**Long-range autonomous underwater vehicle, 200 kg class**

**Who needs it and why**
- An integrator equips an ocean institute's research ship. The institute wants months of water data on one launch, without the ship in attendance.

**Mission**
- 5,000 km on one load of energy at 0.7 m/s, with 1 m/s available.
- Working depth 500 m.
- Steady climbs and dives at up to 30°.
- Neutral in water of 1,021 to 1,029 kg/m³.
- Science payload 10 kg.
- Supply 25 V, 210 W at full draw; dry electrics and submerged units to IP68.

**Safety**
- It must surface by itself after a leak or power failure, and report its position by satellite.
- Antenna at least 200 mm above the water at the surface.

**What it must fit**
- The ship's cradle and two slings, made for round bodies of 350 mm.
- A crate of 3.5 x 0.8 x 1.0 m inside, with everything mounted.
- A deck crane limited to 250 kg; a recovery line that pulls 4.5 kN.
- The institute's 24 V sensors: a downward Doppler log (114 mm diameter, 132 mm long), a fluorometer (63 mm diameter), a compass, and a conductivity, temperature and depth probe (22 mm diameter). Subsea connectors have 7/16-20 UNF threads.
- Deck power, data and the vacuum test must be reachable without opening anything watertight.

**Environment**
- Sea water from 2 to 30 °C; outer surfaces reach 60 °C in the sun on deck.
- Handling shocks of 2 g.

**Volume and cost**
- 10 vehicles a year.
- Build cost under €150,000 each, sensors included; all special tooling together under €20,000.
- Processes and suppliers are open.

---

## What the mission asks

1. **Energy.** 5,000 km at 0.7 m/s takes 1,984 h. With an assumed drag coefficient of 0.25 on the 350 mm section, drag is 0.5 x 1,025 x 0.7² x 0.0962 x 0.25 = 6.0 N. The tall mast's upper 170 mm, 18 mm wide, add 0.23 N at an assumed coefficient of 0.3. Together that is 4.4 W. At an assumed 45% from battery to water it costs 9.8 W. Computer and sensors add 5.1 W. The sum is 14.9 W, or 29.5 kWh.

2. **Cells.** Rechargeable packs at about 200 Wh/kg would weigh 148 kg, most of the vehicle. I take lithium primary D cells: 13 blocks of 25.2 V and 91 Ah give 29.8 kWh in 65 kg. The price is 637 new cells per full mission.

3. **Pressure.** 500 m of sea water is 1,025 x 9.81 x 500 = 5.0 MPa.

## One dry hull between two flooded ends

4. **Layout.** Batteries, boards and oil pump sit in the dry middle. Sensors, steering, thruster and antennas sit in flooded ends, whose skins carry no pressure.

5. **Hull.** A wound carbon hull would go deeper than asked and needs winding equipment for ten hulls a year. The cost aim decides for extruded 6061-T6 tube with a 12 mm wall. One tube of about 1,570 mm would buckle elastically near 9 MPa. Two tubes of 780 mm, with a webbed joint ring between them, reach about 19 MPa. Ovality and yielding lower that; I count on a factor of 1.5 and a pressure test. Hoop stress is lowest in margin at the 9 mm seal seats: 5.0 x 175 / 9 = 97 MPa, without counting the spigot behind them. The 28 mm cap floors see 0.75 x 5.0 x 150² / 28² = 108 MPa, before the effect of their threaded ports.

6. **Joints.** Each spigot carries two 5.3 mm O-rings in 4.3 mm glands (19% squeeze), eight M5 screws and a dowel.

## Trimming without spending power

7. **Pitch.** Fins alone would have to hold every long climb against the hull's righting moment. Instead seven battery blocks, about 38 kg with their carriage, slide ±40 mm. With the centre of gravity an estimated 10 mm under the centre of buoyancy, tan θ = 38 x 40 / (214 x 10), so 35° at half oil. At 30° the drive needs 186 N against gravity and about 80 N against friction; it is rated at 500 N. A Tr 12 x 2 screw locks itself, so no brake is needed. It needs about 0.6 N m at 500 N and 60 rpm, or 4 W from a 15 W gearmotor. Two 6000 bearings take the thrust. At 2 g the 20 mm rails see 27 MPa with the carriage fully forward.

8. **Buoyancy.** The density range asks 209 L x 4 / 1,025 = 0.82 L each way. Blown ballast would use up gas at every change. A pump moves oil between a 160 mm tank inside and a bladder outside: 1.0 L out, and 0.88 L in, because a switch closes the return valve 6 mm before the tank is full. At 5.0 MPa and 0.1 cm³ a turn the pump needs 0.08 N m without losses; its drive is rated at 0.18 N m.

## Steering and thrust for 83 days

9. **Fins.** Each pair shares a 16 mm stainless stock. Two fins at 40 N, with the load about 35 mm behind the stock when stalled, need 2.8 N m. A self-locking 1.5 N m actuator and a 20:80 gear give 5 N m after losses. The stock sees about 17 MPa at its bush.

10. **Thruster.** A rotating seal would drag and wear at 50 bar for the whole mission. A magnetic coupling works through a titanium can with a 1.5 mm wall (5.0 x 15 / 1.5 = 50 MPa). At 1 m/s drag is 13 N, which asks about 0.5 N m of the 330 mm propeller; the motor is rated at 1.1 N m. The coupling slips at about 4.5 N m, above the motor's 2.5 N m peak, so only a sudden jam makes it slip.

## Coming home

11. **Abort.** A 5 kg steel weight hangs under the antennas, so its loss lifts them. It weighs 4.4 kg in water, enough to offset about 4 L of leakage. Weight and stud are cones without a sliding guide, and an 84 N spring throws them clear. Withdrawing the pin takes about 40 N; the actuator gives 250 N and has its own cell and timer.

12. **Recovery eye.** 4.5 kN on two M8 screws is 2,250 / 36.6 = 61 MPa.

## Skins, sensors and leads

13. **Skins and fins.** Moulded glass-epoxy needs finished moulds and much hand work. Vacuum-formed 5 mm ASA needs simple raised tools, chosen for the tooling limit. Fins, propeller and mast are nylon powder prints, with no tooling. The tail skin is fixed at its collar only. At the ribs it slides ±2.5 mm, against 2.2 mm of growth at 60 °C, or 763 x 40 x 0.000095 = 2.9 mm while the frame is still at 20 °C.

14. **Payload.** The four sensors weigh 2.7 kg. Stainless plates of 0.46 kg in water come off to make room for the rest. A 140 x 100 mm hatch reaches those in the nose, the deck connector and the vacuum port.

15. **Electrics.** 210 W at 25 V is 8.4 A, so each pack's 10 A fuse can carry the whole load. A channel board in each cap gives each of the four sensors, both fin actuators and the release its own fuse and switch. Dry leads run over the packs, with a loop to the sliding one. Wet leads plug into the caps, and no two aft plugs are alike. Oil hoses join tank and manifold, one for each direction.

## How ten a year are made

- Tubes: sawn, ends milled, seats ground, hard anodised, painted outside. Caps and ring: milled from plate, sealing diameters ground. Nose deck, shelves, ribs and oil manifold: milled.
- Battery frames and carriage: laser-cut plate. Nose and tail side plates: laser-cut and bent 5052, drilled after anodising so that their screws bond the frame to its zinc.
- Shafts, posts, bushes, pod and drop weight: turned.
- Fairings: vacuum-formed, then routed.
- Hatch, basket, duct, mast, fins and propeller: nylon powder prints.
- Foam: routed blocks.
- Bought: cells, motors, actuators, pump, valves, bladder, sensors, connectors, bearings, seals and anodes.

## Order of assembly and service

1. Build drive, packs, tray and boards on the joint ring; test them in the open.
2. Slide on the tubes, plug in and close the caps; draw a vacuum and fit the bands.
3. Bolt on the nose frame, then its foam, shell and hatch.
4. Bolt on the tail frame, mate the plugs, close the bladder's basket, then fit foam, skins, mast, fins and propeller.
5. Draw up the drop weight on two loading rods; remove them before launch.

To change cells, take off the nose, the bands, the fore cap and the fore tube for the sliding pack; the aft end comes off for the fixed one.

## Check against the brief

- **10 a year:** not shown; the only moulds are the forming tools for the skins, but shop hours have to be worked out.
- **5,000 km:** to be tested. The budget leaves 1% before the modem, steering and trim drives take their share, so the Doppler log must run in bursts: on for half the time, it saves 1.5 W, or 10%.
- **0.7 and 1 m/s:** to be tested; motor torque is ample.
- **500 m:** to be tested under pressure, once the tubes' ovality and the caps' ports are worked out.
- **30° pitch:** 35° worked out at half oil. At the ends of the density range the oil at the bladder, about 900 mm behind the centre of buoyancy, takes about 450 of the battery's 1,520 kg mm, with the oil's own shift of weight from the tank counted. Near the surface that leaves about 27° climbing in the lightest water or diving in the densest: missed. The battery needs about 45 mm of travel each way there, and about 50 mm to climb from 500 m in the lightest water, where the bladder must hold 0.3 L more; to be tested, since it hangs on the 10 mm.
- **Density range:** to be tested. Near the surface 0.88 L on the weaker side covers the 0.82 L; at 500 m the tubes shrink by about 0.19% of 152 L = 0.3 L, and in the lightest water only 0.18 L of the 1.0 L is left: missed there, but the 0.18 L more that the antenna needs would cover it.
- **10 kg payload:** to be tested. The further 7.3 kg must displace at least 3.1 L, since only 4.1 kg of trim, weighed in water, can come off.
- **25 V, 210 W:** 25 V met. The units' rated powers add up to just 210 W, so the full draw is to be tested.
- **IP68:** to be tested; nose and tail flood by design.
- **Surfacing and position report:** to be tested. The modem has its own cell.
- **Antenna 200 mm up:** about 400 mm estimated with a full bladder in water of 1,025 kg/m³, to be tested. Missed at 1,021 kg/m³: there 0.82 L of the bladder's 1.0 L only keeps the vehicle neutral, and the 0.18 L left lifts just the mast's head out. For 200 mm the head, about 0.19 L, and 180 mm of the blade, about 0.17 L, must come out, so the oil engine must give at least 0.36 - 0.18 = 0.18 L more; its tank and bladder have to be worked out for that. With the bladder empty and the battery stuck forward, a mast 170 mm shorter would leave about 75 mm, even after the weight has dropped. The tall one carries the antenna 170 mm higher and 41 mm further aft. Even at 45° nose down that gains 170 x cos 45° + 41 x sin 45° = 149 mm, so about 220 mm, also to be tested. The mast is raked at 26°, since at 34° its head would stand over the whip. Missed when water has leaked in as well: the weight's 4.4 kg less 0.9 kg for the empty bladder leave 3.5 kg of lift, and 3.4 L of water takes all of it. How much water can come in before the weight drops has to be worked out, and with it a heavier drop weight that still holds the antenna at 200 mm; the crate has no room for a mast that would do it alone.
- **350 mm cradle and slings:** met on the tubes, clear of the bands. Does the cradle hold the axis more than 355 mm above the deck? If not, it must be raised.
- **Crate:** met, 3,145 x 710 x 973 mm. The mast's top sets the height and leaves 27 mm of the crate's 1,000 mm.
- **Mass:** the budget is 200 kg. Oil, harness and foam bring the estimate to about 214 kg, over the class figure but under the crane's 250 kg; to be weighed. Can you accept 214 kg? A lighter vehicle would need a smaller hull with fewer cells, and would miss the 5,000 km: one block less takes 1/13 = 8% of the energy, and only 1% is spare. On recovery the flooded ends bring up water as well, and 36 kg of it takes the crane to its limit: how fast they drain has to be tested, and the drains enlarged if they are too slow.
- **Recovery line:** met for an upward pull, 61 MPa in the screws against a yield of at least 210 MPa (A4-50); a slanting pull levers on the 24 mm foot and is to be worked out, then tested.
- **Sensors and deck ports:** met: bodies of 114, 63 and 22 mm and 7/16-20 ports are drawn, with both deck ports behind the flooded nose's hatch; one connector is spare.
- **2 to 60 °C:** missed for the tail skin's movement, 2.9 mm against 2.5 mm before the frame warms. Its 12 mm slip holes need at least 12.8 mm, and the bushes wider flanges; the rest to be tested.
- **2 g:** met at the rails, 27 MPa against a yield of about 205 MPa; the whole vehicle is to be tested.
- **Cost:** not costed. Aluminium tube, formed skins and printed fins serve it, but the €150,000 and the €20,000 for tooling have to be checked against quotes before release.

The model that follows doesn't have the heavier drop weight, the larger oil engine, the longer battery travel or the wider slip holes, and its drains are as first drawn. Please don't release it for building until all four are in it, above all because a leaking vehicle has no other way to report by satellite, and a sound one in the lightest water would have to drop its weight to do so; the whip's UHF beacon reaches only a ship nearby. Nor should the first vehicle be released for sea until a trial of its drains shows that the crane stays within its limit.

design.py (build123d, millimetres) builds the pieces and their assembly, and ends with product, the parts list, where each made piece names the folder of its shop programs. Its other words: bodies: what moves as one, the first standing still; joins: how the copies of a body hold; joints: a tree, each at 0 in the pose drawn; stops: copies that meet at the end of a range; couples: gears, screws, belts and cables; cables: drawn only; order: each copy with the way it comes from, and how far; show: about six seconds of the product at work; yearly: how many are made in a year; spec: the ratings, loads, sizes and flows of such a product; drives: what moves each axis; tools: tool points with their payload; balances: it walks, flies, swims or balances; unit: two parts of one bought reducer or screw. Part 1 of 5:

FILE: design.py
"""Long-range autonomous underwater vehicle of the 200 kg class.

A dry aluminium hull carries a sliding and a fixed battery, the boards and an oil buoyancy engine.
The flooded nose holds the sensors, the flooded tail the drop weight, the steering gear and a
magnetically coupled thruster. Places are given as (u, v, s): to starboard, up, and aft of the nose tip.
"""
import math
from collections import namedtuple

from build123d import *


# ---------------------------------------------------------------- holes and turned profiles

Drill = namedtuple("Drill", "at along d depth through tap tap_depth pitch sink ream", defaults=(False, 0, 0, 0, 0, 0))
Turned = namedtuple("Turned", "outside inside grooves holes", defaults=((), (), ()))
Flange = namedtuple("Flange", "start end height slots", defaults=((),))
PITCH = {3: 0.5, 4: 0.7, 5: 0.8, 6: 1, 8: 1.25, 10: 1.5}
CLEARANCE = {3: 3.4, 4: 4.5, 5: 5.5, 6: 6.6, 8: 9, 10: 11}
SUNK_HEAD = {4: 8.96, 5: 11.2, 6: 13.44, 8: 17.92}  # ISO 10642
SUNK_BY = 0.15
EDGE_BREAK = 0.3  # where a hand meets a piece that is too large to tumble
SEAT_RELIEF = 0.3  # under the tip of a pilot, so that only its flange bears
PORT_THREAD, PORT_PITCH = 11.11, 1.27  # 7/16-20 UNF, for subsea bulkhead connectors
IN, OUT = (0, 0, -1), (0, 0, 1)


def polar(r, angle):
    return r * math.cos(math.radians(angle)), r * math.sin(math.radians(angle))


def ring_of(pcd, count=4, first=45):
    return [polar(pcd / 2, first + k * 360 / count) for k in range(count)]


def mirrored(*spots):
    return [(side * x, y) for x, y in spots for side in (1, -1)]


def on(z, spots, along=IN):
    """Mouths of holes in the plane z."""
    return [((x, y, z), along) for x, y in spots]


def around(r, z, angles):
    """Mouths of radial holes on a cylinder."""
    return [((*polar(r, a), z), (*polar(-1, a), 0)) for a in angles]


def plain(d, depth, mouths, through=True):
    return [Drill(at, along, d, depth, through) for at, along in mouths]


def clearance(size, depth, mouths, sunk=False):
    return [Drill(at, along, CLEARANCE[size], depth, True, sink=SUNK_HEAD[size] + 2 * SUNK_BY if sunk else 0) for at, along in mouths]


def tapped(size, depth, mouths, through=False, pitch=0):
    step = pitch or PITCH[size]
    drill = round(round((size - step) * 10 + 0.49) / 10, 1)
    return [Drill(at, along, drill, depth if through else depth + 2 * step, through, size, depth, step) for at, along in mouths]


def reamed(d, depth, mouths, through=True):
    return [Drill(at, along, round(d - 0.2, 1), depth, through, ream=d) for at, along in mouths]


def lands(start, *steps, edge=0.5, bore=False):
    """(diameter, z) points of a stepped shaft or bore; each step is (diameter, z of its end). Outer corners get a lead-in."""
    points, z, sign = [], start, -1 if bore else 1
    for k, (d, end) in enumerate(steps):
        neighbours = (steps[k - 1][0] if k else None, steps[k + 1][0] if k + 1 < len(steps) else None)
        first, last = (0 if not d else edge if n is None else max(min(edge, sign * (d - n) / 4), 0) for n in neighbours)
        first, last = (c if c >= 0.2 else 0 for c in (first, last))
        points += [(d - sign * 2 * first, z), (d, z + first)] if first else [(d, z)]
        points += [(d, end - last), (d - sign * 2 * last, end)] if last else [(d, end)]
        z = end
    return points


def bores(start, *steps, edge=0.5):
    return lands(start, *steps, edge=edge, bore=True)


# ---------------------------------------------------------------- outer form

HULL_D = 350
HULL_R = HULL_D / 2
NOSE_END, TAIL_START, TAIL_END = 590, 2170, 3075
MID = (NOSE_END + TAIL_START) / 2
FIN_TIP = 355
SKIN = 5
SKIN_R = HULL_R - 0.5
SEAM, SPLIT = 0.5, 0.15  # between fairing and hull, and between a fairing's halves
TAIL_END_R = 48
JOINT_BAND_W, STRAP_W, BAND_T = 32, 14, 1.5
STRAP_STATIONS = (765, 1285)
BAND_WRAP, BAND_FLAT, BAND_BEND, BAND_LUG, BAND_EYE = 354, 2, 2, 14, 8
PROBE_SLOT = (235, 495, 26)  # from, to, width
NOSE_VENTS = ((95, 8), (178, 16), (520, 10), (545, 10))  # station, diameter
NOSE_DRAIN, TAIL_DRAIN = (505, 20), (2400, 20)
HATCH_S, HATCH_SIZE, HATCH_CORNER = 472, (140, 100), 14  # under the nose, for the deck connector, the vacuum port and the trim plates
HATCH_LAP, HATCH_LEDGE, HATCH_FRAME_T, GLUE_LINE = 8, 4, 4, 0.05
HATCH_SCREW_S, HATCH_SCREW_U, HATCH_LUG, HATCH_LUG_T = 490, 40, (16, 22), 12
INSERT_D, INSERT_L = 5, 8  # heat-set, M4
SLIP_HOLE_D, SLIP_BUSH_D, SLIP_BUSH_L, SLIP_FLANGE_D, SLIP_FLANGE_T = 12, 7, 5.8, 17, 1  # the tail's skin is fast at the collar only; at the ribs it grows and shrinks 2.5 mm freely

FAIRING_BUSH = Turned(lands(0, (SLIP_BUSH_D, SLIP_BUSH_L), (SLIP_FLANGE_D, SLIP_BUSH_L + SLIP_FLANGE_T), edge=0.3), bores(0, (CLEARANCE[4], SLIP_BUSH_L + SLIP_FLANGE_T), edge=0))

# ---------------------------------------------------------------- pressure hull, rated to 500 m

HULL_WALL = 12  # aluminium, with the wall thick enough to take the joint screws
HULL_BORE = HULL_D - 2 * HULL_WALL  # as extruded, within 3 mm
SEAT_D, MOUTH_D, MOUTH_L = 332, 336, 13  # the seat has 3 mm of stock a side; the mouth carries the seals 1 mm clear of the screw holes
SPIGOT_L, SPIGOT_BORE, SPIGOT_PLAY = 50, 300, 0.25  # 0.17 of play is left after anodising; the tip is in the seat before a seal comes to the holes
SEAL_CORD, SEAL_GLAND, SEAL_GROOVE_W, SEAL_STARTS = 5.3, 4.3, 7, (18, 29)
SEAL_ROOT_D = SEAT_D - 2 * SEAL_GLAND
JOINT_SCREW_AT = 8
JOINT_ANGLES = [22.5 + 45 * k for k in range(8)]
DOWEL_D, DOWEL_L, DOWEL_SUNK, DOWEL_AT, DOWEL_ANGLE = 5, 12, 6.5, 4.5, 270  # clocks each joint
TUBE_NOTCHES = [(DOWEL_ANGLE, DOWEL_D + 0.2, 9), (0, 14, 3), (180, 14, 3)]  # angle, width, depth: for the dowel, and for two levers that open the joint
CAP_LAND, RING_LAND, WEB_T = 8, 4, 10
TUBE_L = (TAIL_START - NOSE_END - RING_LAND) / 2 - CAP_LAND
SEAT_FROM, SEAT_TO = MOUTH_L + (MOUTH_D - SEAT_D) / 2 / math.tan(math.radians(30)), SPIGOT_L + 2
TUBE_END = [(MOUTH_D + 1, 0), (MOUTH_D, 0.5), (MOUTH_D, MOUTH_L), (SEAT_D, SEAT_FROM), (SEAT_D, SEAT_TO), (HULL_BORE, SEAT_TO + (SEAT_D - HULL_BORE) / 2)]
SPIGOT_LAND_D, SPIGOT_LAND_L, SPIGOT_D = MOUTH_D - 2 * SPIGOT_PLAY, MOUTH_L - 1, SEAT_D - SPIGOT_PLAY
COLLAR_R, COLLAR_L, COLLAR_SCREW_AT = SKIN_R - SKIN - 0.3, 24, 10
CAP_TOP, CAP_FLOOR, CAP_CROWN_R, CAP_FILLET = 64, 36, 60, 34
CAP_PORTS = [(u, v) for v in (96, 48) for u in (-35, 0, 35)]  # fingers have 28 mm or more over and under each plug
SERVICE_PORTS = mirrored((26, -96))
FORE_PORTS = dict(zip(("spare", "relief", "probe", "compass", "log", "fluorometer", "deck", "vacuum"), CAP_PORTS + SERVICE_PORTS))
AFT_PORTS = dict(zip(("elevator", "mast", "whip", "release", "rudder", "thruster", "blank", "relief"), CAP_PORTS + SERVICE_PORTS))
ANODE_AT, ANODE_FLOOR, FRAME_ANODE_FLOOR, PENCIL_STUD_L = (0, -46), 10, 7, 8
LEAK_REACH, LEAK_SCREW_U, LEAK_GAP, LEAK_SPACER_L = 36, 5, 2, 30  # each probe's electrodes end 2 mm over the bottom of its cap or tube
CAP_LEAK_V, BILGE_LEAK_V = (LEAK_REACH + LEAK_GAP - bore / 2 for bore in (SPIGOT_BORE, HULL_BORE))
EYE_SEAT, EYE_FOOT_W, EYE_FOOT_T, EYE_BOLT_U = 166.5, 60, 10, 19  # the lifting eye stands on a flat of the fore collar
EYE_D, EYE_HOLE_D, EYE_T, EYE_RISE = 44, 22, 14, 21
CHEEK_BOLT = (81, 62)
ENGINE_POSTS = mirrored((64, 64), (64, -64))
MANIFOLD_BOLTS = mirrored((52, 22), (52, -22))
WEB_FORE, WEB_AFT = MID - WEB_T / 2, MID + WEB_T / 2
NOSE_FLAT, TAIL_FLAT = NOSE_END - CAP_TOP, TAIL_START + CAP_TOP

# ---------------------------------------------------------------- batteries and pitch drive

CELL_D, CELL_PITCH, BLOCK_L, BLOCK_R, BLOCK_TOP = 33, 34, 63, 157, 72  # IEC D cells
CELL_ROWS, CELL_FIRST_ROW = (4, 7, 8, 7, 8, 7, 8), -124
BLOCK_TAP, HOLDER_T, SLEEVE_D, SLEEVE_PROUD, MOTOR_ROOM_D = (34, 78), 4, 22, 0.25, 42
SLIDING_BLOCKS, FIXED_BLOCKS = 7, 6  # so shared, the centre of gravity hangs under the centre of buoyancy
PACK_BARS, PACK_BAR_D = mirrored((138, 23), (80, -121)), 16  # they carry the blocks: 12 MPa and under 0.5 mm of sag for each g
PAD_D, PAD_T, PAD_GAP = 24, 6, 5  # a rubber washer on each bar keeps the stack of sleeves tight
PLATE_T, FRAME_R = 8, BLOCK_R
SHOE_ANGLES, SHOE_T, SHOE_PLAY = (25, 155, 220, 320), 4, 0.3  # the end frames stand in the unmachined bore on shoes that are set to it
PITCH_TRAVEL, SCREW_LEAD = 40, 2
DRIVE_V, RAIL_U, RAIL_D = 88, 100, 20
RAILS = mirrored((RAIL_U, DRIVE_V))
HARNESS_BAR_AT, HARNESS_BAR_D = (0, 135), 16
HARNESS_HOLES, HARNESS_HOLE_D = mirrored((50, 120)), 28
POT_AT, BUFFER_AT = (-58, DRIVE_V), (0, 42)
BUFFER_D, BUFFER_L, BUFFER_POST_L = 30, 15, 42  # the drive's peak force squeezes a buffer 3.3 mm; nothing else meets for 10 mm
SLIDING_BAR_L, FIXED_BAR_L = (blocks * BLOCK_L + PAD_GAP for blocks in (SLIDING_BLOCKS, FIXED_BLOCKS))
CARRIAGE_AFT = WEB_FORE - BUFFER_POST_L - BUFFER_L - PITCH_TRAVEL
CARRIAGE_FORE = CARRIAGE_AFT - 2 * PLATE_T - SLIDING_BAR_L
CARRIAGE_R, CARRIAGE_TOP = 158, 108
SWITCH_V, SWITCH_L = CARRIAGE_TOP + 2.5, 34  # the limit switches hang in the harness bar, and the carriage plates' edges pass under them
SWITCH_STATIONS = {"aft limit": CARRIAGE_FORE + PLATE_T + PITCH_TRAVEL, "fore limit": CARRIAGE_AFT - PLATE_T - PITCH_TRAVEL}
RAIL_START = CARRIAGE_FORE - PITCH_TRAVEL - BUFFER_L
RAIL_L, RAIL_PILOT_D, RAIL_PILOT_L = WEB_FORE - RAIL_START, 12, 7
RAIL_BUSH_D, NUT_D, NUT_PCD = 25, 22, 32
CLIP_ROOT_D, CLIP_T, CLIP_AT = 23.9, 1.2, -PLATE_T - 1.4  # DIN 471, 25 x 1.2
FLANGE_D, FLANGE_PCD, PILOT_D, HOUSING_L, HOUSING_PILOT_L = 62, 50, 34, 14, 3
LANTERN_L, LANTERN_FLANGE_T, LANTERN_FLOOR, MOTOR_PCD, MOTOR_PILOT_D, MOTOR_L = 46, 6, 5, 26, 20, 78
COUPLING_AT, COUPLING_L, COUPLING_D, COUPLING_SCREWS = 26, 24, 18, (5, 19)
DRIVE_SHAFT_D, DRIVE_SHAFT_FLAT = 6, 2.5
BEARING_BORE, BEARING_D, BEARING_W = 10, 26, 8  # 6000
POST_L = 53
FRAME_POSTS = mirrored((112, -56), (110, 48))
FRAME_A = WEB_AFT + POST_L
FRAME_B = FRAME_A + PLATE_T + FIXED_BAR_L
FRAME_TOP, FRAME_NOTCH_W, FRAME_NOTCH_V = 86, 140, 62
PLATE_WINDOWS = [(*spot, d) for centre, d in (((62, -2), 96), ((42, -89), 62)) for spot in mirrored(centre)]
WEB_WINDOWS = [(0, -42, 150), (0, -137, 22)]  # the lower one lets bilge water through to the probes

RAIL = Turned(lands(-RAIL_PILOT_L, (RAIL_PILOT_D - 0.04, 0), (RAIL_D, RAIL_L), (RAIL_PILOT_D - 0.04, RAIL_L + RAIL_PILOT_L)),
              holes=tapped(6, 18, on(-RAIL_PILOT_L, [(0, 0)], OUT) + on(RAIL_L + RAIL_PILOT_L, [(0, 0)])))
HARNESS_BAR = Turned(lands(0, (HARNESS_BAR_D, RAIL_L)), holes=tapped(6, 14, on(0, [(0, 0)], OUT) + on(RAIL_L, [(0, 0)]))
                     + [hole for s in SWITCH_STATIONS.values() for hole in tapped(8, HARNESS_BAR_D, around(HARNESS_BAR_D / 2, s - RAIL_START, [90]), through=True, pitch=1)])
SLIDING_BAR, FIXED_BAR = (Turned(lands(0, (PACK_BAR_D, length), edge=1), holes=tapped(8, 19, on(0, [(0, 0)], OUT) + on(length, [(0, 0)]))) for length in (SLIDING_BAR_L, FIXED_BAR_L))
BUFFER_POST = Turned(lands(-WEB_T - 2, (8, 0), (25, BUFFER_POST_L), edge=1), grooves=[(6.2, -2.5, 0)],
                     holes=tapped(8, 11, on(BUFFER_POST_L, [(0, 0)])) + plain(5, 25, around(12.5, 14, [0])))
RAIL_BUSH = Turned(lands(-16, (RAIL_BUSH_D + 0.1, 0), (32, 3)), bores(-16, (RAIL_D + 0.3, 3)), grooves=[(CLIP_ROOT_D, CLIP_AT, CLIP_AT + CLIP_T + 0.1)])
FRAME_POST = Turned(lands(0, (16, POST_L)), holes=tapped(6, 14, on(0, [(0, 0)], OUT) + on(POST_L, [(0, 0)])))
SCREW_HOUSING = Turned(lands(SEAT_RELIEF - HOUSING_PILOT_L, (PILOT_D - 0.06, 0), (FLANGE_D, HOUSING_L), (PILOT_D - 0.06, HOUSING_L + 2)),
                       bores(SEAT_RELIEF - HOUSING_PILOT_L, (BEARING_D, 2 * BEARING_W - HOUSING_PILOT_L), (22, HOUSING_L + 2)),
                       holes=clearance(5, HOUSING_L, on(HOUSING_L, ring_of(FLANGE_PCD))))
LANTERN = Turned(lands(0, (FLANGE_D, LANTERN_FLANGE_T), (40, LANTERN_L)), bores(0, (PILOT_D, LANTERN_L - LANTERN_FLOOR), (MOTOR_PILOT_D, LANTERN_L)),
                 holes=clearance(5, LANTERN_FLANGE_T, on(0, ring_of(FLANGE_PCD), OUT)) + clearance(3, LANTERN_FLOOR, on(LANTERN_L, ring_of(MOTOR_PCD)))
                 + plain(20, 8, around(20, COUPLING_AT + COUPLING_L / 2 - HOUSING_L, [90])))
COUPLING = Turned(lands(0, (COUPLING_D, COUPLING_L)), bores(0, (DRIVE_SHAFT_D, COUPLING_L), edge=0.3),
                  holes=[hole for z in COUPLING_SCREWS for hole in tapped(4, 6.5, around(COUPLING_D / 2, z, [90]), through=True)])

# ---------------------------------------------------------------- electronics

TRAY_S, TRAY_L, TRAY_W, TRAY_T, TRAY_WALL, TRAY_NOTCH_L = FRAME_A - 4, 410, 200, 2, 24, 103
TRAY_SCREW_U, TRAY_PLAY = 82, 1
BOARD_W, BOARD_L, BOARD_T, STANDOFF_L = 140, 90, 1.6, 8
BOARD_HOLES, BOARD_CORNER = [(x, y) for x in (-65, 0, 65) for y in (-40, 40)], 3
POWER_BOARD_AT, CONTROL_BOARD_AT, MODULES_AT = 157, 255, 349  # along the tray
POWER_SOCKETS = {"sliding pack": (50, 30), "fixed pack": (28, 30), "switch": (14, -34), "thruster": (-48, -34), "pump": (48, -34), "control": (-20, -34)}
CONTROL_SOCKETS = {"fore": (-51, 31), "fore leak": (-37, 33), "potentiometer": (-26, 33), "power": (-12, 31), "pitch motor": (17, 33), "aft limit": (38, 33), "fore limit": (53, 33),
                   "thruster driver": (-52, -33), "aft": (-33, -32), "computer": (-14, -33), "aft leak": (20, -33), "pump driver": (50, -33)}
CHANNEL_BOARD, CHANNEL_BOARD_AT, CHANNEL_HOLES, SPACER_L = (110, 70), (0, -71), mirrored((50, 30), (50, -30)), 12  # one in each cap
CHANNELS = [(19 * k, -29) for k in range(-2, 3)]
TRUNK_SOCKET, DECK_SOCKET, GAUGE_SOCKET, LEAK_SOCKET = (12, 27), (32, 27), (-32, 27), (47, 17)
TRAY_SLOT_V, TRAY_SLOT_COUNT = 14, 9
MODULE_US, MODULE_W, MODULE_EAR = (-57, -19, 19, 57), 36, 40
ARCH_POSTS, ARCH_POST_L, ARCH_T, ARCH_R, ARCH_W, ARCH_FROM = FRAME_POSTS[2:], 290, 6, 125, 36, 23  # brings the tray's leads to the aft mouth; the tank passes under it
ARCH_S, ARCH_PLUG_L = FRAME_B + PLATE_T + ARCH_POST_L, 30
ARCH_PLUGS = {"thruster": (40, 20, 1.5), "whip": (58, 10, 1), "mast": (74, 10, 1), "pump": (90, 16, 1.5), "trunk": (140, 12, 1)}  # angle, thread, pitch

ARCH_POST = Turned(lands(0, (14, ARCH_POST_L)), holes=tapped(6, 16, on(0, [(0, 0)], OUT) + on(ARCH_POST_L, [(0, 0)])))

# ---------------------------------------------------------------- buoyancy engine

MANIFOLD_SIZE = (130, 60, 44)
GALLERY_HIGH, GALLERY_LOW, GALLERY_D = 12, 27, 6.8
VALVE_U, CAVITY_D, CAVITY_L, NOSE_SEAT_D = 46, 14.5, 23, 10  # M16 x 1.5 cartridge cavities
CAVITY_MOUTHS, NOSE_SEAT_MOUTH, LEAD_IN = (17.5, 16.5, 17.5), 11.4, 30  # lead-ins for the cartridges' O-rings
PORT_SEAL = (16, 21.4, 1.5)  # groove inside, outside, depth
ENGINE_POST_L = 190
MANIFOLD_BACK = TAIL_START + CAP_FLOOR
TANK_BACK = MANIFOLD_BACK - ENGINE_POST_L
TANK_BORE, TANK_WALL, TANK_FLANGE_D, TANK_HEAD_T, TANK_SPIGOT_L = 160, 4, 204, 10, 12
PISTON_L, PISTON_TRAVEL = 28, 50  # 1 litre each way
PISTON_DISC_T, PISTON_STOP_D, PISTON_HUB_D, PISTON_HUB_L = 14, 44, 30, 48  # the hub runs on a rod, three diameters long, and passes through the bridge; the rim never meets the barrel
PISTON_ROD_D, PISTON_ROD_PLAY, PISTON_ROD_STUD = 16, 0.1, 14
ROD_SEAL_CORD, ROD_SEAL_ROOT, ROD_SEAL_AT, ROD_SEAL_W = 2.5, 20, 6, 3.4
TANK_L = TANK_SPIGOT_L + 2 * PISTON_TRAVEL + PISTON_L
TANK_RODS, BRIDGE_T = ring_of(184, first=0), 6
LEVEL_AT, CUT_OFF_AT = mirrored((56, 0))
SUCTION_PORT, RETURN_PORT = mirrored((25, -58))
BLEED_PORT = (0, 71)  # at the crown of the bore
TANK_SEAL_ROOT, TANK_SEAL_W = TANK_BORE - 4.8, 4
PISTON_SEAL_AT, HEAD_SEAL_AT = 5, TANK_HEAD_T + 4
BLADDER_FILTER_L, BLADDER_STEM_L, BLADDER_NECK_D = 34, 12, 14
BLADDER_SIZE, BLADDER_EDGE, BLADDER_WALL = (169, 53, 148), 24, 1.5  # long, thick, high, with 1.06 L in it; it swells in thickness only, to 96 mm with 2.06 L
BASKET_S, BASKET_TOP, BASKET_ROOM, BASKET_WALL, BASKET_CORNER = 2381, 20, (173, 107, 151), 2.5, 10
BASKET_LUG, BASKET_HOLE_D, BASKET_HOLE_PITCH = (12, 20, 28), 10, 28
BASKET_FLOOR, BASKET_LUG_X = BASKET_TOP - BASKET_ROOM[2], (BASKET_ROOM[0] + BASKET_LUG[0]) / 2 + BASKET_WALL

ENGINE_POST = Turned(lands(-10, (6, 0), (14, ENGINE_POST_L), edge=0.7), holes=tapped(6, 14, on(ENGINE_POST_L, [(0, 0)])) + plain(4, 14, around(7, 30, [0])),
                     grooves=[(4.6, -2, 0)])
TANK_HEAD = Turned(lands(0, (TANK_FLANGE_D, TANK_HEAD_T), (TANK_BORE - 0.08, TANK_HEAD_T + TANK_SPIGOT_L), edge=1), grooves=[(TANK_SEAL_ROOT, HEAD_SEAL_AT, HEAD_SEAL_AT + TANK_SEAL_W)],
                   holes=clearance(6, TANK_HEAD_T, on(0, ENGINE_POSTS, OUT)) + tapped(6, TANK_HEAD_T, on(0, TANK_RODS, OUT), through=True)
                   + tapped(8, TANK_HEAD_T + TANK_SPIGOT_L, on(0, [SUCTION_PORT, RETURN_PORT, BLEED_PORT], OUT), through=True)
                   + tapped(8, PISTON_ROD_STUD + 2, on(TANK_HEAD_T + TANK_SPIGOT_L, [(0, 0)])))
TANK_BARREL = Turned(lands(0, (TANK_BORE + 2 * TANK_WALL, TANK_L)), bores(0, (TANK_BORE, TANK_L), edge=1))
PISTON = Turned(lands(0, (TANK_BORE - 0.7, PISTON_DISC_T), (PISTON_STOP_D, PISTON_L), (PISTON_HUB_D, PISTON_HUB_L), edge=1), bores(0, (PISTON_ROD_D + PISTON_ROD_PLAY, PISTON_HUB_L)),
                grooves=[(TANK_SEAL_ROOT, PISTON_SEAL_AT, PISTON_SEAL_AT + TANK_SEAL_W)])
PISTON_ROD_L = 2 * PISTON_TRAVEL + PISTON_HUB_L + 1
PISTON_ROD = Turned(lands(-PISTON_ROD_STUD, (8, 0), (PISTON_ROD_D, PISTON_ROD_L), edge=1), grooves=[(6.2, -2.5, 0)],
                    holes=tapped(6, 10, on(PISTON_ROD_L, [(0, 0)])))  # a locked screw in its end turns it in, so no flat or cross hole cuts the seal

# ---------------------------------------------------------------- nose and tail frames

CHEEK_U, CHEEK_T, CHEEK_BEND, CHEEK_HALF, CHEEK_FLANGE_H = 60, 4, 5, 73, 31
CHEEK_OUT = CHEEK_U + CHEEK_T
CROSS_T = 10
DECK_FROM, DECK_TO, DECK_SCREWS = 120, 495, (255, 305, 400, 470)
COMPASS_S, FLUOROMETER_S, DOPPLER_S = 150, 205, 325
COMPASS_BOLTS, FLUOROMETER_BOLTS, DOPPLER_BOLTS = [(0, 14), (0, -14)], [(0, 20), (0, -20)], ring_of(90, first=0)
DOPPLER_D, DOPPLER_DROP, FLUOROMETER_D, DECK_PLUG_D = 114, 15, 63, 22  # spacers bring the log's face down to the skin
PROBE_D, PROBE_TILT, PROBE_FORE, PROBE_SPAN = 22, 7.5, (255, 118), 192  # the fore clamp's (s, v), and the way to the aft one
PROBE_NOSE_D, PROBE_NOSE, DUCT_D, DUCT_BORE, DUCT_TOP = 14, (-34, -20), 14, 8, 121  # the probe draws from the vent before the slot
CLAMP_W, CLAMP_T, CLAMP_SCREW = 32, 22, 21
STAND_T, STAND_BEND, STAND_FOOT, STAND_FEET = 3, 4, 27, ((236, 274), (400, 444))
STAND_BOLTS = [(255, -35), (410, -35), (434, -35)]
DECK_ANODE_AT = (441, 15)
FOAM_L, FOAM_EDGE, FOAM_FLOOR, FOAM_POCKET_D = 260, 10, 22, 20
FOAM_BOLTS, STERN_FOAM_BOLTS = ([(x, v) for x in xs for v in (30, -30)] for xs in ((55, 165), (70, 205)))
NOSE_FOAM, TAIL_FOAM, STERN_FOAM = 505, 2260, 2522  # stations of the blocks' large ends
NOSE_FOAM_R, TAIL_FOAM_R, STERN_FOAM_R = (165, 135), (168, 160), (160, 128)
TRIM_SIZE, TRIM_RODS, TRIM_OFFSET = (50, 90, 15), [(0, 25), (0, -25)], 10  # 0.46 kg each in the sea; turned round, a plate trims roll
NOSE_TRIM, TAIL_TRIM = {415: 4, 468: 4}, {2650: 1}  # station: plates with which the vehicle floats level and neutral at half its oil
NOSE_TRIM_ROD_L, TAIL_TRIM_ROD_L = (CROSS_T + most * TRIM_SIZE[2] + 10 for most in (7, 5))
SHELF_FROM, SHELF_L, SHELF_V, SHELF_SCREWS = 2237, 66, 140, (2256, 2292)
RIB_T, RIB_STATIONS, RIB_SCREW_V, RIB_SCREW_U, RIB_WINDOW_W = 16, (2496, 2680, 2935), (50, 50, 35), 30, 84

# ---------------------------------------------------------------- drop weight, under the antennas so that its loss lifts them

WEIGHT_S, WEIGHT_TOP, WEIGHT_H, WEIGHT_D, WEIGHT_TOP_D, WEIGHT_RIM = 2596, -84, 68, 120, 96, 12
STUD_D, STUD_RIM, STUD_NECK_D, STUD_L, STUD_EYE_AT = 38, 1.5, 14, 30, 22
STUD_PILOT_D, STUD_PILOT_L, STUD_SCREW_SEAT = 12, 5, -12
STUD_DOWEL, BLOCK_DOWEL, WEIGHT_DOWEL_OUT = (0, 11), (20, -18), 4  # one clocks the stud's eye on the weight, the other the weight under the block
LOADING_RODS = [(20, 18), (-20, -18)]  # on deck, two M6 rods with wing nuts guide the weight, draw it up against its spring, and keep it there until launch
EJECTOR_D, EJECTOR_WIRE, EJECTOR_FREE, EJECTOR_L = 14, 1.8, 75, 45
EJECTOR_BORE_D = EJECTOR_D - 2 * EJECTOR_WIRE
EJECTOR_SPIGOT_D = EJECTOR_BORE_D + 0.1  # the end coil grips it
RELEASE_BLOCK, RELEASE_BOLTS, RELEASE_ANODE_AT = (54, 50, -WEIGHT_TOP - CROSS_T / 2 - 1), [(0, 18), (0, -18)], 30
RELEASE_SOCKET_D, RELEASE_SOCKET_L, RELEASE_MOUTH_D = 26, 34, 40  # only the stud's cone is guided, so it is free at any attitude
RELEASE_PIN_D, RELEASE_TRAVEL, RELEASE_V = 8, 30, WEIGHT_TOP + STUD_EYE_AT + 0.2
RELEASE_SHELF, RELEASE_SHELF_SCREWS = (-30, 80), (-18, 64)  # aft of the weight's axis
BAY_FOAM, BAY_FOAM_BOLTS = (160, 112, 85), [(10, 40), (10, -40)]  # stands on the shelf; the tail's leads lie on it

WEIGHT_BORES = (plain(11, WEIGHT_H + STUD_SCREW_SEAT, on(-WEIGHT_H, [(0, 0)], OUT), through=False) + clearance(6, -STUD_SCREW_SEAT, on(0, [(0, 0)]))
                + [Drill((0, 0, 0), IN, STUD_PILOT_D + 0.1, STUD_PILOT_L + 0.5, sink=STUD_PILOT_D + 1)])
WEIGHT = Turned([(WEIGHT_D - 2, -WEIGHT_H), (WEIGHT_D, 1 - WEIGHT_H), (WEIGHT_D, WEIGHT_RIM - WEIGHT_H), (WEIGHT_TOP_D, 0)],
                holes=WEIGHT_BORES + plain(7, WEIGHT_H, on(0, LOADING_RODS)) + reamed(DOWEL_D, DOWEL_L - WEIGHT_DOWEL_OUT + 1.5, on(0, [STUD_DOWEL, BLOCK_DOWEL]), through=False))
STUD = Turned([(STUD_PILOT_D - 1, -STUD_PILOT_L), (STUD_PILOT_D, 0.5 - STUD_PILOT_L), (STUD_PILOT_D, 0), (STUD_D - 0.6, 0), (STUD_D, 0.3), (STUD_D, STUD_RIM), (STUD_NECK_D, STUD_RIM + (STUD_D - STUD_NECK_D) / 2),
               (STUD_NECK_D, STUD_L), (EJECTOR_SPIGOT_D, STUD_L), (EJECTOR_SPIGOT_D, STUD_L + 5), (EJECTOR_SPIGOT_D - 2, STUD_L + 6)],
              holes=plain(RELEASE_PIN_D + 0.5, STUD_NECK_D, around(STUD_NECK_D / 2, STUD_EYE_AT, [0])) + tapped(6, 15, on(-STUD_PILOT_L, [(0, 0)], OUT))
              + plain(DOWEL_D + 0.1, WEIGHT_DOWEL_OUT + 0.5, on(0, [STUD_DOWEL], OUT), through=False))

# ---------------------------------------------------------------- mast and whip

FOOT_FROM, FOOT_TO, FOOT_W, FOOT_STEP, FOOT_UNDER, FOOT_TOP = 2173, 2306, 48, 2237, 170, 181
FOOT_BOLTS = [(s, u) for s in (2262, 2288) for u in (17, -17)]
MAST_S, MAST_RAKE, MAST_H = 2222, 26, 392  # as tall as the crate allows, with the head clear of the whip
MAST_ROOT, MAST_NECK, MAST_HEAD = (78, 20), (62, 17), (110, 68)  # chord, width
MAST_BOWL_H, MAST_RIM_H, MAST_LID_H, MAST_HEAD_AFT = 24, 6, 15, 26
MAST_FLARE, MAST_FLARE_H = ((0, 0, 86, 36), (6, 12, 84, 31)), 36  # aft, up, chord, width: room for the inserts
MAST_BOLTS, MAST_COAX, COAX_HOLE_D = [(x, u) for x in (-12, 4) for u in (8.5, -8.5)], 24, 12  # from the middle of the root
ANTENNA_D, ANTENNA_H = 48, 18
JACK_D, JACK_L, ANTENNA_PLUG_D, ANTENNA_PLUG_L, SHELF_NOTCH_W = 8, 10, 15, 22, 22  # each antenna ends in a jack that passes its mounting hole
WHIP_S, WHIP_V, WHIP_H = 2545, 152, 385
WHIP_BOLTS, WHIP_BRACKET_W, WHIP_BRACKET_H = mirrored((18, 131)), 56, 30

# ---------------------------------------------------------------- steering gear

RUDDER_S, ELEVATOR_S, FIN_RANGE, FIN_STOP = 2835, 2880, 25, 30
FIN_ROOT, FIN_CHORDS, FIN_TRAIL, FIN_THICKNESS, FIN_GAP = 80, (164, 85), 95, 0.16, 3  # NACA 0016; the trailing edge stands square to the axis
STOCK_D, STOCK_HALF, STOCK_FLAT, STOCK_FLAT_FROM, FIN_SCREW_AT = 16, 215, 5.5, 135, 175
PIN_D, PIN_L, SECTOR_PIN_AT = 4, 30, 81  # ISO 8752 spring pins
BUSH_D, BUSH_L, BUSH_FLANGE_T = 20, 12, 2
MODULE, PINION_TEETH, SECTOR_TEETH, BACKLASH = 1.5, 20, 80, 0.12
GEAR_CENTRES = MODULE * (PINION_TEETH + SECTOR_TEETH) / 2
SECTOR_Z, SECTOR_T, SECTOR_HUB_D, SECTOR_L, SECTOR_HALF_TEETH = CHEEK_OUT + BUSH_FLANGE_T + 0.1, 10, PIN_L, 20, 8.5
STOP_R, STOP_SLOT_W = 35, 12  # the head of an M6 screw stands in the sector's slot
ACTUATOR_D, ACTUATOR_L, ACTUATOR_PCD, ACTUATOR_PILOT_D, ACTUATOR_SHAFT_D = 42, 85, 30, 16, 8
RUDDER_PLATE, RUDDER_PLATE_SCREWS = (-20, 108), (-8, 44, 98)  # forward of the stock
PINION_L, PINION_HUB_D, PINION_SCREW_AT = 21, 20, 16

STOCK = Turned(lands(-STOCK_HALF, (STOCK_D, STOCK_HALF), edge=1),
               holes=[hole for z in (-FIN_SCREW_AT, FIN_SCREW_AT) for hole in tapped(5, 2 * STOCK_FLAT, around(STOCK_FLAT, z, [90]), through=True)]
               + plain(PIN_D, STOCK_D, around(STOCK_D / 2, SECTOR_PIN_AT, [180])))
BUSH = Turned(lands(-BUSH_L, (BUSH_D + 0.1, 0), (26, BUSH_FLANGE_T), edge=0.4), bores(-BUSH_L, (STOCK_D + 0.25, BUSH_FLANGE_T), edge=0.4))
STOCK_COLLAR = Turned(lands(0, (STOCK_D + 12, 12)), bores(0, (STOCK_D + 0.05, 12)), holes=tapped(5, 6.5, around(STOCK_D / 2 + 6, 6, [90]), through=True))
PINION = Turned(lands(0, (MODULE * (PINION_TEETH + 2), SECTOR_T + 1), (PINION_HUB_D, PINION_L), edge=0.3), bores(0, (ACTUATOR_SHAFT_D, PINION_L)),
                holes=tapped(5, 6.5, around(PINION_HUB_D / 2, PINION_SCREW_AT, [90]), through=True))

# ---------------------------------------------------------------- thruster

POD_S, POD_D, POD_L, STATOR_D = 2906, 76, 79, 60
POD_FLANGE_AT, POD_FLANGE_T, POD_PCD = RIB_STATIONS[2] + RIB_T - POD_S, 8, 90
STACK_AT, STACK_L, ROTOR_D, ROTOR_BORE = 22, 30, 37, 16
FORE_BEARING_AT, AFT_BEARING_AT, END_FLOAT = 2, 62, 0.2
LID_T, LID_PCD, PENETRATOR_AT, LID_ANODE_AT = 8, 68, polar(20.5, 290), polar(20.5, 110)
POD_ANODES = ring_of(POD_PCD, 2, 90)
CAN_S, CAN_FLANGE_T, CAN_PCD, CAN_SPIGOT_D, CAN_SPIGOT_L = POD_S + POD_L, 4, 64, 40, 7
STERN_S, STERN_D, STERN_BORE, STERN_FLOOR, STERN_L, STERN_FLANGE_T = CAN_S + CAN_FLANGE_T, 56, 48, 53, 84, 6
CAN_D, WET_ROTOR_D, WET_ROTOR_BORE = 30, 45, 32
GUIDE_D, GUIDE_AT, GUIDE_L = 51, 3, 12  # a bush round the wet rotor's mouth keeps it off the can
INNER_MAGNETS_S, OUTER_MAGNETS_S, MAGNETS_L = 2990, 2992, 30
PROP_SHAFT_S, COUPLING_PIN_S, DRIVE_PIN_S = 3027, 3034, 3083
HUB_S, HUB_L, HUB_R = 3079, 34, (46, 32)
PROP_R, PROP_PITCH, PROP_ANGLE = 165, 220, 30  # left-handed, so that going ahead tightens the spinner
BLADE = ((31, 30, 9), (60, 44, 6.5), (95, 48, 4.6), (130, 40, 3.2), (155, 26, 2.2), (PROP_R, 14, 1.6))  # radius, chord, thickness
BLADE_CAMBER, BLADE_EDGE = 0.04, 0.8
SPINNER_L, SPINNER_TIP_D, SPINNER_R, SPINNER_LOCK_AT, SPINNER_THREAD = 32, 14, 75, 7, 16
SMALL_SEAL_W = 2.7
LID_SEAL_AT, CAN_SEAL_AT = 4, -4.7
MOTOR_SHAFT_END, MOTOR_SHAFT_FLAT = INNER_MAGNETS_S + MAGNETS_L - POD_S, 3.5

POD = Turned(lands(0, (POD_D, POD_FLANGE_AT), (104, POD_FLANGE_AT + POD_FLANGE_T), (POD_D, POD_L)),
             bores(0, (STATOR_D, STACK_AT + STACK_L), (57, AFT_BEARING_AT), (BEARING_D, AFT_BEARING_AT + BEARING_W + END_FLOAT), (22, POD_L - CAN_SPIGOT_L - SEAT_RELIEF), (CAN_SPIGOT_D, POD_L)),
             holes=tapped(3, 9, on(0, ring_of(LID_PCD, first=0), OUT)) + tapped(4, 12, on(POD_L, ring_of(CAN_PCD, first=0)))
             + tapped(6, POD_FLANGE_T, on(POD_FLANGE_AT + POD_FLANGE_T, POD_ANODES), through=True) + clearance(5, POD_FLANGE_T, on(POD_FLANGE_AT + POD_FLANGE_T, ring_of(POD_PCD))))
POD_LID = Turned(lands(-LID_T, (POD_D, 0), (STATOR_D - 0.06, FORE_BEARING_AT + BEARING_W)), bores(-LID_T, (0, 0), (22, FORE_BEARING_AT), (BEARING_D, FORE_BEARING_AT + BEARING_W)),
                 grooves=[(STATOR_D - 3.2, LID_SEAL_AT, LID_SEAL_AT + SMALL_SEAL_W)],
                 holes=clearance(3, LID_T, on(-LID_T, ring_of(LID_PCD, first=0), OUT)) + tapped(10, LID_T + FORE_BEARING_AT + BEARING_W, on(-LID_T, [PENETRATOR_AT], OUT), through=True)
                 + tapped(6, PENCIL_STUD_L + 2, on(-LID_T, [LID_ANODE_AT], OUT)))
MOTOR_SHAFT = Turned(lands(FORE_BEARING_AT, (BEARING_BORE + 0.01, FORE_BEARING_AT + BEARING_W), (14, STACK_AT - 3), (20, STACK_AT), (ROTOR_BORE - 0.04, STACK_AT + STACK_L), (14, AFT_BEARING_AT),
                           (BEARING_BORE + 0.01, AFT_BEARING_AT + BEARING_W), (9.6, INNER_MAGNETS_S - POD_S), (7.96, MOTOR_SHAFT_END), edge=0.4))
CAN = Turned(lands(-CAN_SPIGOT_L, (CAN_SPIGOT_D - 0.06, 0), (POD_D, CAN_FLANGE_T), (GUIDE_D - 0.06, CAN_FLANGE_T + 2), (CAN_D, 40)), bores(-CAN_SPIGOT_L, (27, 36.5), (0, 40)),
             grooves=[(CAN_SPIGOT_D - 3.2, CAN_SEAL_AT, CAN_SEAL_AT + SMALL_SEAL_W)], holes=clearance(4, CAN_FLANGE_T, on(CAN_FLANGE_T, ring_of(CAN_PCD, first=0))))
STERN_HOUSING = Turned(lands(0, (POD_D, STERN_FLANGE_T), (STERN_D, STERN_FLOOR + 6), (30, STERN_L)), bores(0, (GUIDE_D, GUIDE_AT + GUIDE_L), (STERN_BORE, STERN_FLOOR), (BUSH_D, STERN_L)),
                       holes=clearance(4, STERN_FLANGE_T, on(0, ring_of(CAN_PCD, first=0), OUT)) + plain(10, 5, around(STERN_D / 2, COUPLING_PIN_S - STERN_S, [90 + PROP_ANGLE, 270 + PROP_ANGLE])))
ROTOR_BUSH = Turned(lands(0, (GUIDE_D + 0.1, GUIDE_L)), bores(0, (WET_ROTOR_D + 0.3, GUIDE_L)))
HUB_AT = HUB_S - PROP_SHAFT_S
PROP_SHAFT = Turned(lands(0, (STOCK_D - 0.02, STERN_S + STERN_L + BUSH_FLANGE_T + 0.1 - PROP_SHAFT_S), (24, HUB_AT), (STOCK_D - 0.02, HUB_AT + HUB_L - 3),
                          (8, HUB_AT + HUB_L + SPINNER_THREAD), edge=1),
                    grooves=[(6.2, HUB_AT + HUB_L - 3, HUB_AT + HUB_L)],
                    holes=[hole for s in (COUPLING_PIN_S, DRIVE_PIN_S) for hole in plain(PIN_D, STOCK_D, around(STOCK_D / 2, s - PROP_SHAFT_S, [90]))])
SPINNER_LOCK = tapped(4, 13.5, around(17, SPINNER_LOCK_AT, [90]), through=True)  # a set screw keeps the spinner from backing off when going astern
SPINNER = Turned([(2 * HUB_R[1], 0), (SPINNER_TIP_D, SPINNER_L, SPINNER_R)],
                 holes=tapped(8, SPINNER_THREAD + 2.5, on(0, [(0, 0)], OUT)) + plain(4, 40, around(20, 26.5, [180])) + plain(4.5, 15, around(HUB_R[1], SPINNER_LOCK_AT, [90]), through=False) + SPINNER_LOCK)


# ================================================================ features

def half_section(outside, inside=(), grooves=()):
    """The half section of a round piece, to be revolved about Z."""
    back = list(inside)[::-1] or [(0, outside[-1][1]), (0, outside[0][1])]
    corners = [(d / 2, z) for d, z in [*outside, *back]]
    corners = [p for p, q in zip(corners, corners[1:] + corners[:1]) if math.dist(p, q) > 1e-6]
    while corners[-1][0] == 0 and corners[-2][0] == 0 and corners[-3][0] == 0:
        corners.pop(-2)
    with BuildSketch(Plane.XZ) as half:
        Polygon(*corners, align=None)
        for root, start, end in grooves:
            with Locations((root / 2, start)):
                Rectangle(HULL_R, end - start, align=Align.MIN, mode=Mode.SUBTRACT)
    return half.sketch


def drill(holes, sculpted=False):
    """Cuts the holes into the part that is being built; threads are drawn at their major diameter."""
    kinds = {}
    for hole in holes:
        kinds.setdefault(hole[2:], []).append(hole)
    for alike in kinds.values():
        hole = alike[0]
        past = 1.5 if hole.through else 1
        steps = [(hole.ream or hole.d, hole.depth + past)] + [(hole.tap, hole.tap_depth + past)] * bool(hole.tap)
        with Locations(*[Plane(h.at, z_dir=h.along).offset(-1).location for h in alike]):
            for d, depth in steps:
                Cylinder(d / 2, depth, align=(Align.CENTER, Align.CENTER, Align.MIN), mode=Mode.SUBTRACT)
            if hole.sink:
                sink = Solid.make_cone(hole.sink / 2 + 1, hole.d / 2 - 0.5, (hole.sink - hole.d) / 2 + 1.5)
                add(sink.transform_geometry(Matrix()) if sculpted else sink, mode=Mode.SUBTRACT)


def turned(piece):
    with BuildPart() as part:
        revolve(half_section(piece.outside, piece.inside, piece.grooves), Axis.Z)
        drill(piece.holes)
    return part.part


def round_part(start, *steps, bore=(), edge=0.3, holes=()):
    """A plain stepped body, for bought units."""
    return turned(Turned(lands(start, *steps, edge=edge), bores(start, *bore, edge=0) if bore else (), holes=holes))


def post(d, start, end, spots=((0, 0),), mode=Mode.ADD):
    with Locations(*[(x, y, start) for x, y in spots]):
        Cylinder(d / 2, end - start, align=(Align.CENTER, Align.CENTER, Align.MIN), mode=mode)


def flat(r, start, end):
    """A flat on a shaft, r from its axis along Y."""
    with Locations((0, r, start)):
        Box(30, 10, end - start, align=(Align.CENTER, Align.MIN if r > 0 else Align.MAX, Align.MIN), mode=Mode.SUBTRACT)


def windows(spots):
    for x, y, d in spots:
        with Locations((x, y)):
            Circle(d / 2, mode=Mode.SUBTRACT)


def plate(outline, thickness, holes):
    with BuildPart() as part:
        extrude(outline, thickness)
        drill(holes)
    return part.part


def bent_section(flange, t, r):
    """The section of a flange that bends up on the right of its line."""
    along = (Vector(flange.end) - Vector(flange.start)).normalized()
    with BuildSketch(Plane(Vector(flange.start), x_dir=(along.Y, -along.X, 0), z_dir=-along)) as section:
        with Locations((0, r + t)):
            Circle(r + t)
            Circle(r, mode=Mode.SUBTRACT)
        Rectangle(r + t, r + t, align=Align.MIN, mode=Mode.INTERSECT)
        with Locations((r, r + t)):
            Rectangle(t, flange.height - r - t, align=Align.MIN)
    return section.sketch


def sheet(outline, t, r, flanges, holes):
    with BuildPart() as part:
        extrude(outline, t)
        for flange in flanges:
            run = Vector(flange.end) - Vector(flange.start)
            extrude(bent_section(flange, t, r), run.length, dir=run.normalized())
            if flange.slots:
                with BuildSketch(Plane(Vector(flange.start), x_dir=run, z_dir=(run.Y, -run.X, 0)).offset(r - 1)):
                    for along, high, length, width in flange.slots:
                        with Locations((along, high)):
                            SlotOverall(length, width)
                extrude(amount=t + 2, mode=Mode.SUBTRACT)
        drill(holes)
    return part.part


def edge_screws(xs, z):
    """Tapped holes in both edges of a member that stands between the cheeks."""
    return tapped(4, 13.5, [((x, side * CHEEK_U, z), (0, -side, 0)) for x in xs for side in (1, -1)])


# ================================================================ pressure hull

TUBE_HOLES = clearance(5, (HULL_D - MOUTH_D) / 2, around(HULL_R, JOINT_SCREW_AT, JOINT_ANGLES) + around(HULL_R, TUBE_L - JOINT_SCREW_AT, JOINT_ANGLES), sunk=True)


def notch_outline(angle, width):
    with BuildSketch() as gap:
        with Locations(polar(HULL_R - 4, angle)):
            Rectangle(2 * HULL_WALL, width, rotation=angle)
    return gap.sketch


def make_hull_tube():
    with BuildPart() as tube:
        revolve(half_section([(HULL_D, 0), (HULL_D, TUBE_L)], TUBE_END + [(d, TUBE_L - z) for d, z in TUBE_END[::-1]]), Axis.Z)
        for angle, width, depth in TUBE_NOTCHES:
            for start in (0, TUBE_L - depth):
                extrude(Plane.XY.offset(start) * notch_outline(angle, width), depth, mode=Mode.SUBTRACT)
        drill(TUBE_HOLES)
    return tube.part


def dowel_hole(shoulder, way):
    return reamed(DOWEL_D, DOWEL_SUNK + 1.5, around(SPIGOT_LAND_D / 2, shoulder + way * DOWEL_AT, [DOWEL_ANGLE]), through=False)

def spigot(shoulder, way):
    """Outer points of a hull spigot from its tip to its shoulder, its two seal grooves and its holes."""
    points = [(SPIGOT_D - 2, SPIGOT_L), (SPIGOT_D, SPIGOT_L - 1), (SPIGOT_D, SPIGOT_LAND_L), (SPIGOT_LAND_D, SPIGOT_LAND_L), (SPIGOT_LAND_D, 0)]
    grooves = [(SEAL_ROOT_D, *sorted(shoulder + way * z for z in (start, start + SEAL_GROOVE_W))) for start in SEAL_STARTS]
    screws = tapped(5, 10.5, around(SPIGOT_LAND_D / 2, shoulder + way * JOINT_SCREW_AT, JOINT_ANGLES))
    return [(d, shoulder + way * z) for d, z in points], grooves, screws + dowel_hole(shoulder, way)


CAP_FLAT_R = COLLAR_R - math.sqrt(CAP_CROWN_R ** 2 - (CAP_CROWN_R - CAP_TOP + COLLAR_L) ** 2)
CAP_EDGES = {"mouth": (SPIGOT_BORE / 2, -CAP_LAND - SPIGOT_L), "tube side": (SKIN_R, -CAP_LAND), "fairing side": (SKIN_R, 0)}  # radius and level of those that are broken
CHEEK_BOLTS = mirrored(CHEEK_BOLT, (CHEEK_BOLT[0], -CHEEK_BOLT[1]))
CHANNEL_SPACERS = [(CHANNEL_BOARD_AT[0] + x, CHANNEL_BOARD_AT[1] + y) for x, y in CHANNEL_HOLES]
CAP_OUTER_HOLES = (tapped(PORT_THREAD, CAP_TOP - CAP_FLOOR, on(CAP_TOP, [(0, 0), *CAP_PORTS, *SERVICE_PORTS]), through=True, pitch=PORT_PITCH)
                   + tapped(6, 14, on(CAP_TOP, [ANODE_AT, *CHEEK_BOLTS])))
CAP_INNER_HOLES = tapped(6, 12, on(CAP_FLOOR, ENGINE_POSTS, OUT)) + tapped(5, 13, on(CAP_FLOOR, MANIFOLD_BOLTS, OUT)) + tapped(3, 8, on(CAP_FLOOR, CHANNEL_SPACERS + mirrored((LEAK_SCREW_U, CAP_LEAK_V)), OUT))
CAP_RIM_HOLES = (spigot(-CAP_LAND, -1)[2] + tapped(5, 12, around(COLLAR_R, COLLAR_SCREW_AT, JOINT_ANGLES))
                 + tapped(8, 12.1, [((side * EYE_BOLT_U, EYE_SEAT, COLLAR_L / 2), (0, -1, 0)) for side in (1, -1)]))


def make_end_cap():
    points, grooves, _ = spigot(-CAP_LAND, -1)
    bore = SPIGOT_BORE / 2
    with BuildPart() as cap:
        with BuildSketch(Plane.XZ) as half:
            with BuildLine():
                Polyline((bore, CAP_FLOOR - CAP_FILLET), (bore, -CAP_LAND - SPIGOT_L), *[(d / 2, z) for d, z in points], (SKIN_R, -CAP_LAND), (SKIN_R, 0), (COLLAR_R, 0), (COLLAR_R, COLLAR_L))
                RadiusArc((COLLAR_R, COLLAR_L), (CAP_FLAT_R, CAP_TOP), -CAP_CROWN_R)
                Polyline((CAP_FLAT_R, CAP_TOP), (0, CAP_TOP), (0, CAP_FLOOR), (bore - CAP_FILLET, CAP_FLOOR))
                RadiusArc((bore - CAP_FILLET, CAP_FLOOR), (bore, CAP_FLOOR - CAP_FILLET), CAP_FILLET)
            make_face()
            chamfer(half.vertices().filter_by(lambda corner: any(math.dist((corner.X, corner.Y), edge) < 0.01 for edge in CAP_EDGES.values())), EDGE_BREAK)
            with Locations(*[(root / 2, start) for root, start, _ in grooves]):
                Rectangle(10, SEAL_GROOVE_W, align=Align.MIN, mode=Mode.SUBTRACT)
        revolve(axis=Axis.Z)
        with Locations((0, EYE_SEAT, 0)):
            Box(HULL_D, HULL_WALL, CAP_TOP, align=(Align.CENTER, Align.MIN, Align.MIN), mode=Mode.SUBTRACT)
        drill(CAP_OUTER_HOLES + CAP_INNER_HOLES + CAP_RIM_HOLES)
    return cap.part


EYE_HOLES = clearance(8, EYE_FOOT_T, [((0, EYE_FOOT_T, side * EYE_BOLT_U), (0, -1, 0)) for side in (1, -1)], sunk=True)
EYE_CENTRE = (0, EYE_FOOT_T + EYE_RISE)


def eye_foot_outline():
    with BuildSketch() as foot:
        Rectangle(COLLAR_L, EYE_FOOT_T, align=(Align.CENTER, Align.MIN))
    return foot.sketch


def eye_outline():
    with BuildSketch() as side:
        Rectangle(COLLAR_L, EYE_CENTRE[1], align=(Align.CENTER, Align.MIN))
        with Locations(EYE_CENTRE):
            Circle(EYE_D / 2)
        fillet(side.vertices().filter_by(lambda corner: 0 < corner.Y < EYE_CENTRE[1] - 1), 4.5)
    return side.sketch


def make_lifting_eye():
    """Takes the recovery line, edge-on to the flow; Z runs across the vehicle."""
    with BuildPart() as eye:
        extrude(eye_outline(), EYE_T / 2, both=True)
        extrude(eye_foot_outline(), EYE_FOOT_W / 2, both=True)
        post(EYE_HOLE_D, -EYE_T, EYE_T, [EYE_CENTRE], Mode.SUBTRACT)
        chamfer(eye.edges().filter_by(GeomType.CIRCLE).filter_by(lambda edge: abs(edge.radius - EYE_HOLE_D / 2) < 0.01), 1.5)
        drill(EYE_HOLES)
    return eye.part


DRIVE_BOLTS = [(x, DRIVE_V + y) for x, y in ring_of(FLANGE_PCD)]
WEB_OPENINGS = WEB_WINDOWS + [(*spot, HARNESS_HOLE_D) for spot in HARNESS_HOLES] + [(0, DRIVE_V, 22)]
WEB_HOLES = (reamed(RAIL_PILOT_D, WEB_T, on(WEB_T / 2, RAILS)) + clearance(6, WEB_T, on(WEB_T / 2, [*FRAME_POSTS, HARNESS_BAR_AT]))
             + tapped(5, WEB_T, on(WEB_T / 2, DRIVE_BOLTS), through=True) + tapped(8, WEB_T, on(WEB_T / 2, [BUFFER_AT]), through=True)
             + tapped(10, WEB_T, on(WEB_T / 2, [POT_AT]), through=True, pitch=1))
RING_RIM_HOLES = spigot(-RING_LAND / 2, -1)[2] + spigot(RING_LAND / 2, 1)[2]


def make_joint_ring():
    (fore, fore_grooves, _), (aft, aft_grooves, _) = spigot(-RING_LAND / 2, -1), spigot(RING_LAND / 2, 1)
    end = RING_LAND / 2 + SPIGOT_L
    outside = [*fore, (2 * SKIN_R, -RING_LAND / 2), (2 * SKIN_R, RING_LAND / 2), *aft[::-1]]
    with BuildPart() as ring:
        revolve(half_section(outside, bores(-end, (SPIGOT_BORE, -WEB_T / 2), (0, WEB_T / 2), (SPIGOT_BORE, end), edge=0), fore_grooves + aft_grooves), Axis.Z)
        for x, y, d in WEB_OPENINGS:
            post(d, -WEB_T, WEB_T, [(x, y)], Mode.SUBTRACT)
        post(PILOT_D, WEB_T / 2 - HOUSING_PILOT_L, WEB_T, [(0, DRIVE_V)], Mode.SUBTRACT)
        drill(WEB_HOLES + RING_RIM_HOLES)
    return ring.part


BAND_OPEN = (360 - BAND_WRAP) / 2
BAND_TANGENT = Vector(*polar(HULL_R, 90 - BAND_OPEN)) + Vector(*polar(BAND_FLAT, 180 - BAND_OPEN))
BAND_KNEE = BAND_TANGENT + Vector(*polar(BAND_BEND + BAND_T, 90 - BAND_OPEN))  # centre of a lug's bend
BAND_GAP = BAND_KNEE.X - BAND_BEND - BAND_T


def band(width):
    """A rolled strap with two lugs, which a screw draws together."""
    with BuildPart() as strap:
        with BuildSketch():
            with BuildLine():
                for r, knee in ((HULL_R, BAND_BEND + BAND_T), (HULL_R + BAND_T, BAND_BEND)):
                    start, bend = Vector(*polar(r, 90 - BAND_OPEN)), BAND_KNEE - Vector(*polar(knee, 90 - BAND_OPEN))
                    RadiusArc(start, (0, -r), r)
                    Line(start, bend)
                    RadiusArc(bend, BAND_KNEE - Vector(knee, 0), knee)
                    Line(BAND_KNEE - Vector(knee, 0), BAND_KNEE + Vector(-knee, BAND_LUG))
                Line((BAND_GAP, BAND_KNEE.Y + BAND_LUG), (BAND_GAP + BAND_T, BAND_KNEE.Y + BAND_LUG))
                Line((0, -HULL_R), (0, -HULL_R - BAND_T))
            make_face()
            mirror(about=Plane.YZ)
        extrude(amount=width / 2, both=True)
        chamfer(strap.edges().filter_by(Axis.Z, reverse=True) + strap.edges().filter_by(Axis.Z).group_by(Axis.Y)[-1], EDGE_BREAK)
        drill(clearance(5, 2 * (BAND_GAP + BAND_T), [((BAND_GAP + BAND_T, BAND_KNEE.Y + BAND_EYE, 0), (-1, 0, 0))]))
    return strap.part


def make_joint_band():
    return band(JOINT_BAND_W)


def make_strap():
    return band(STRAP_W)
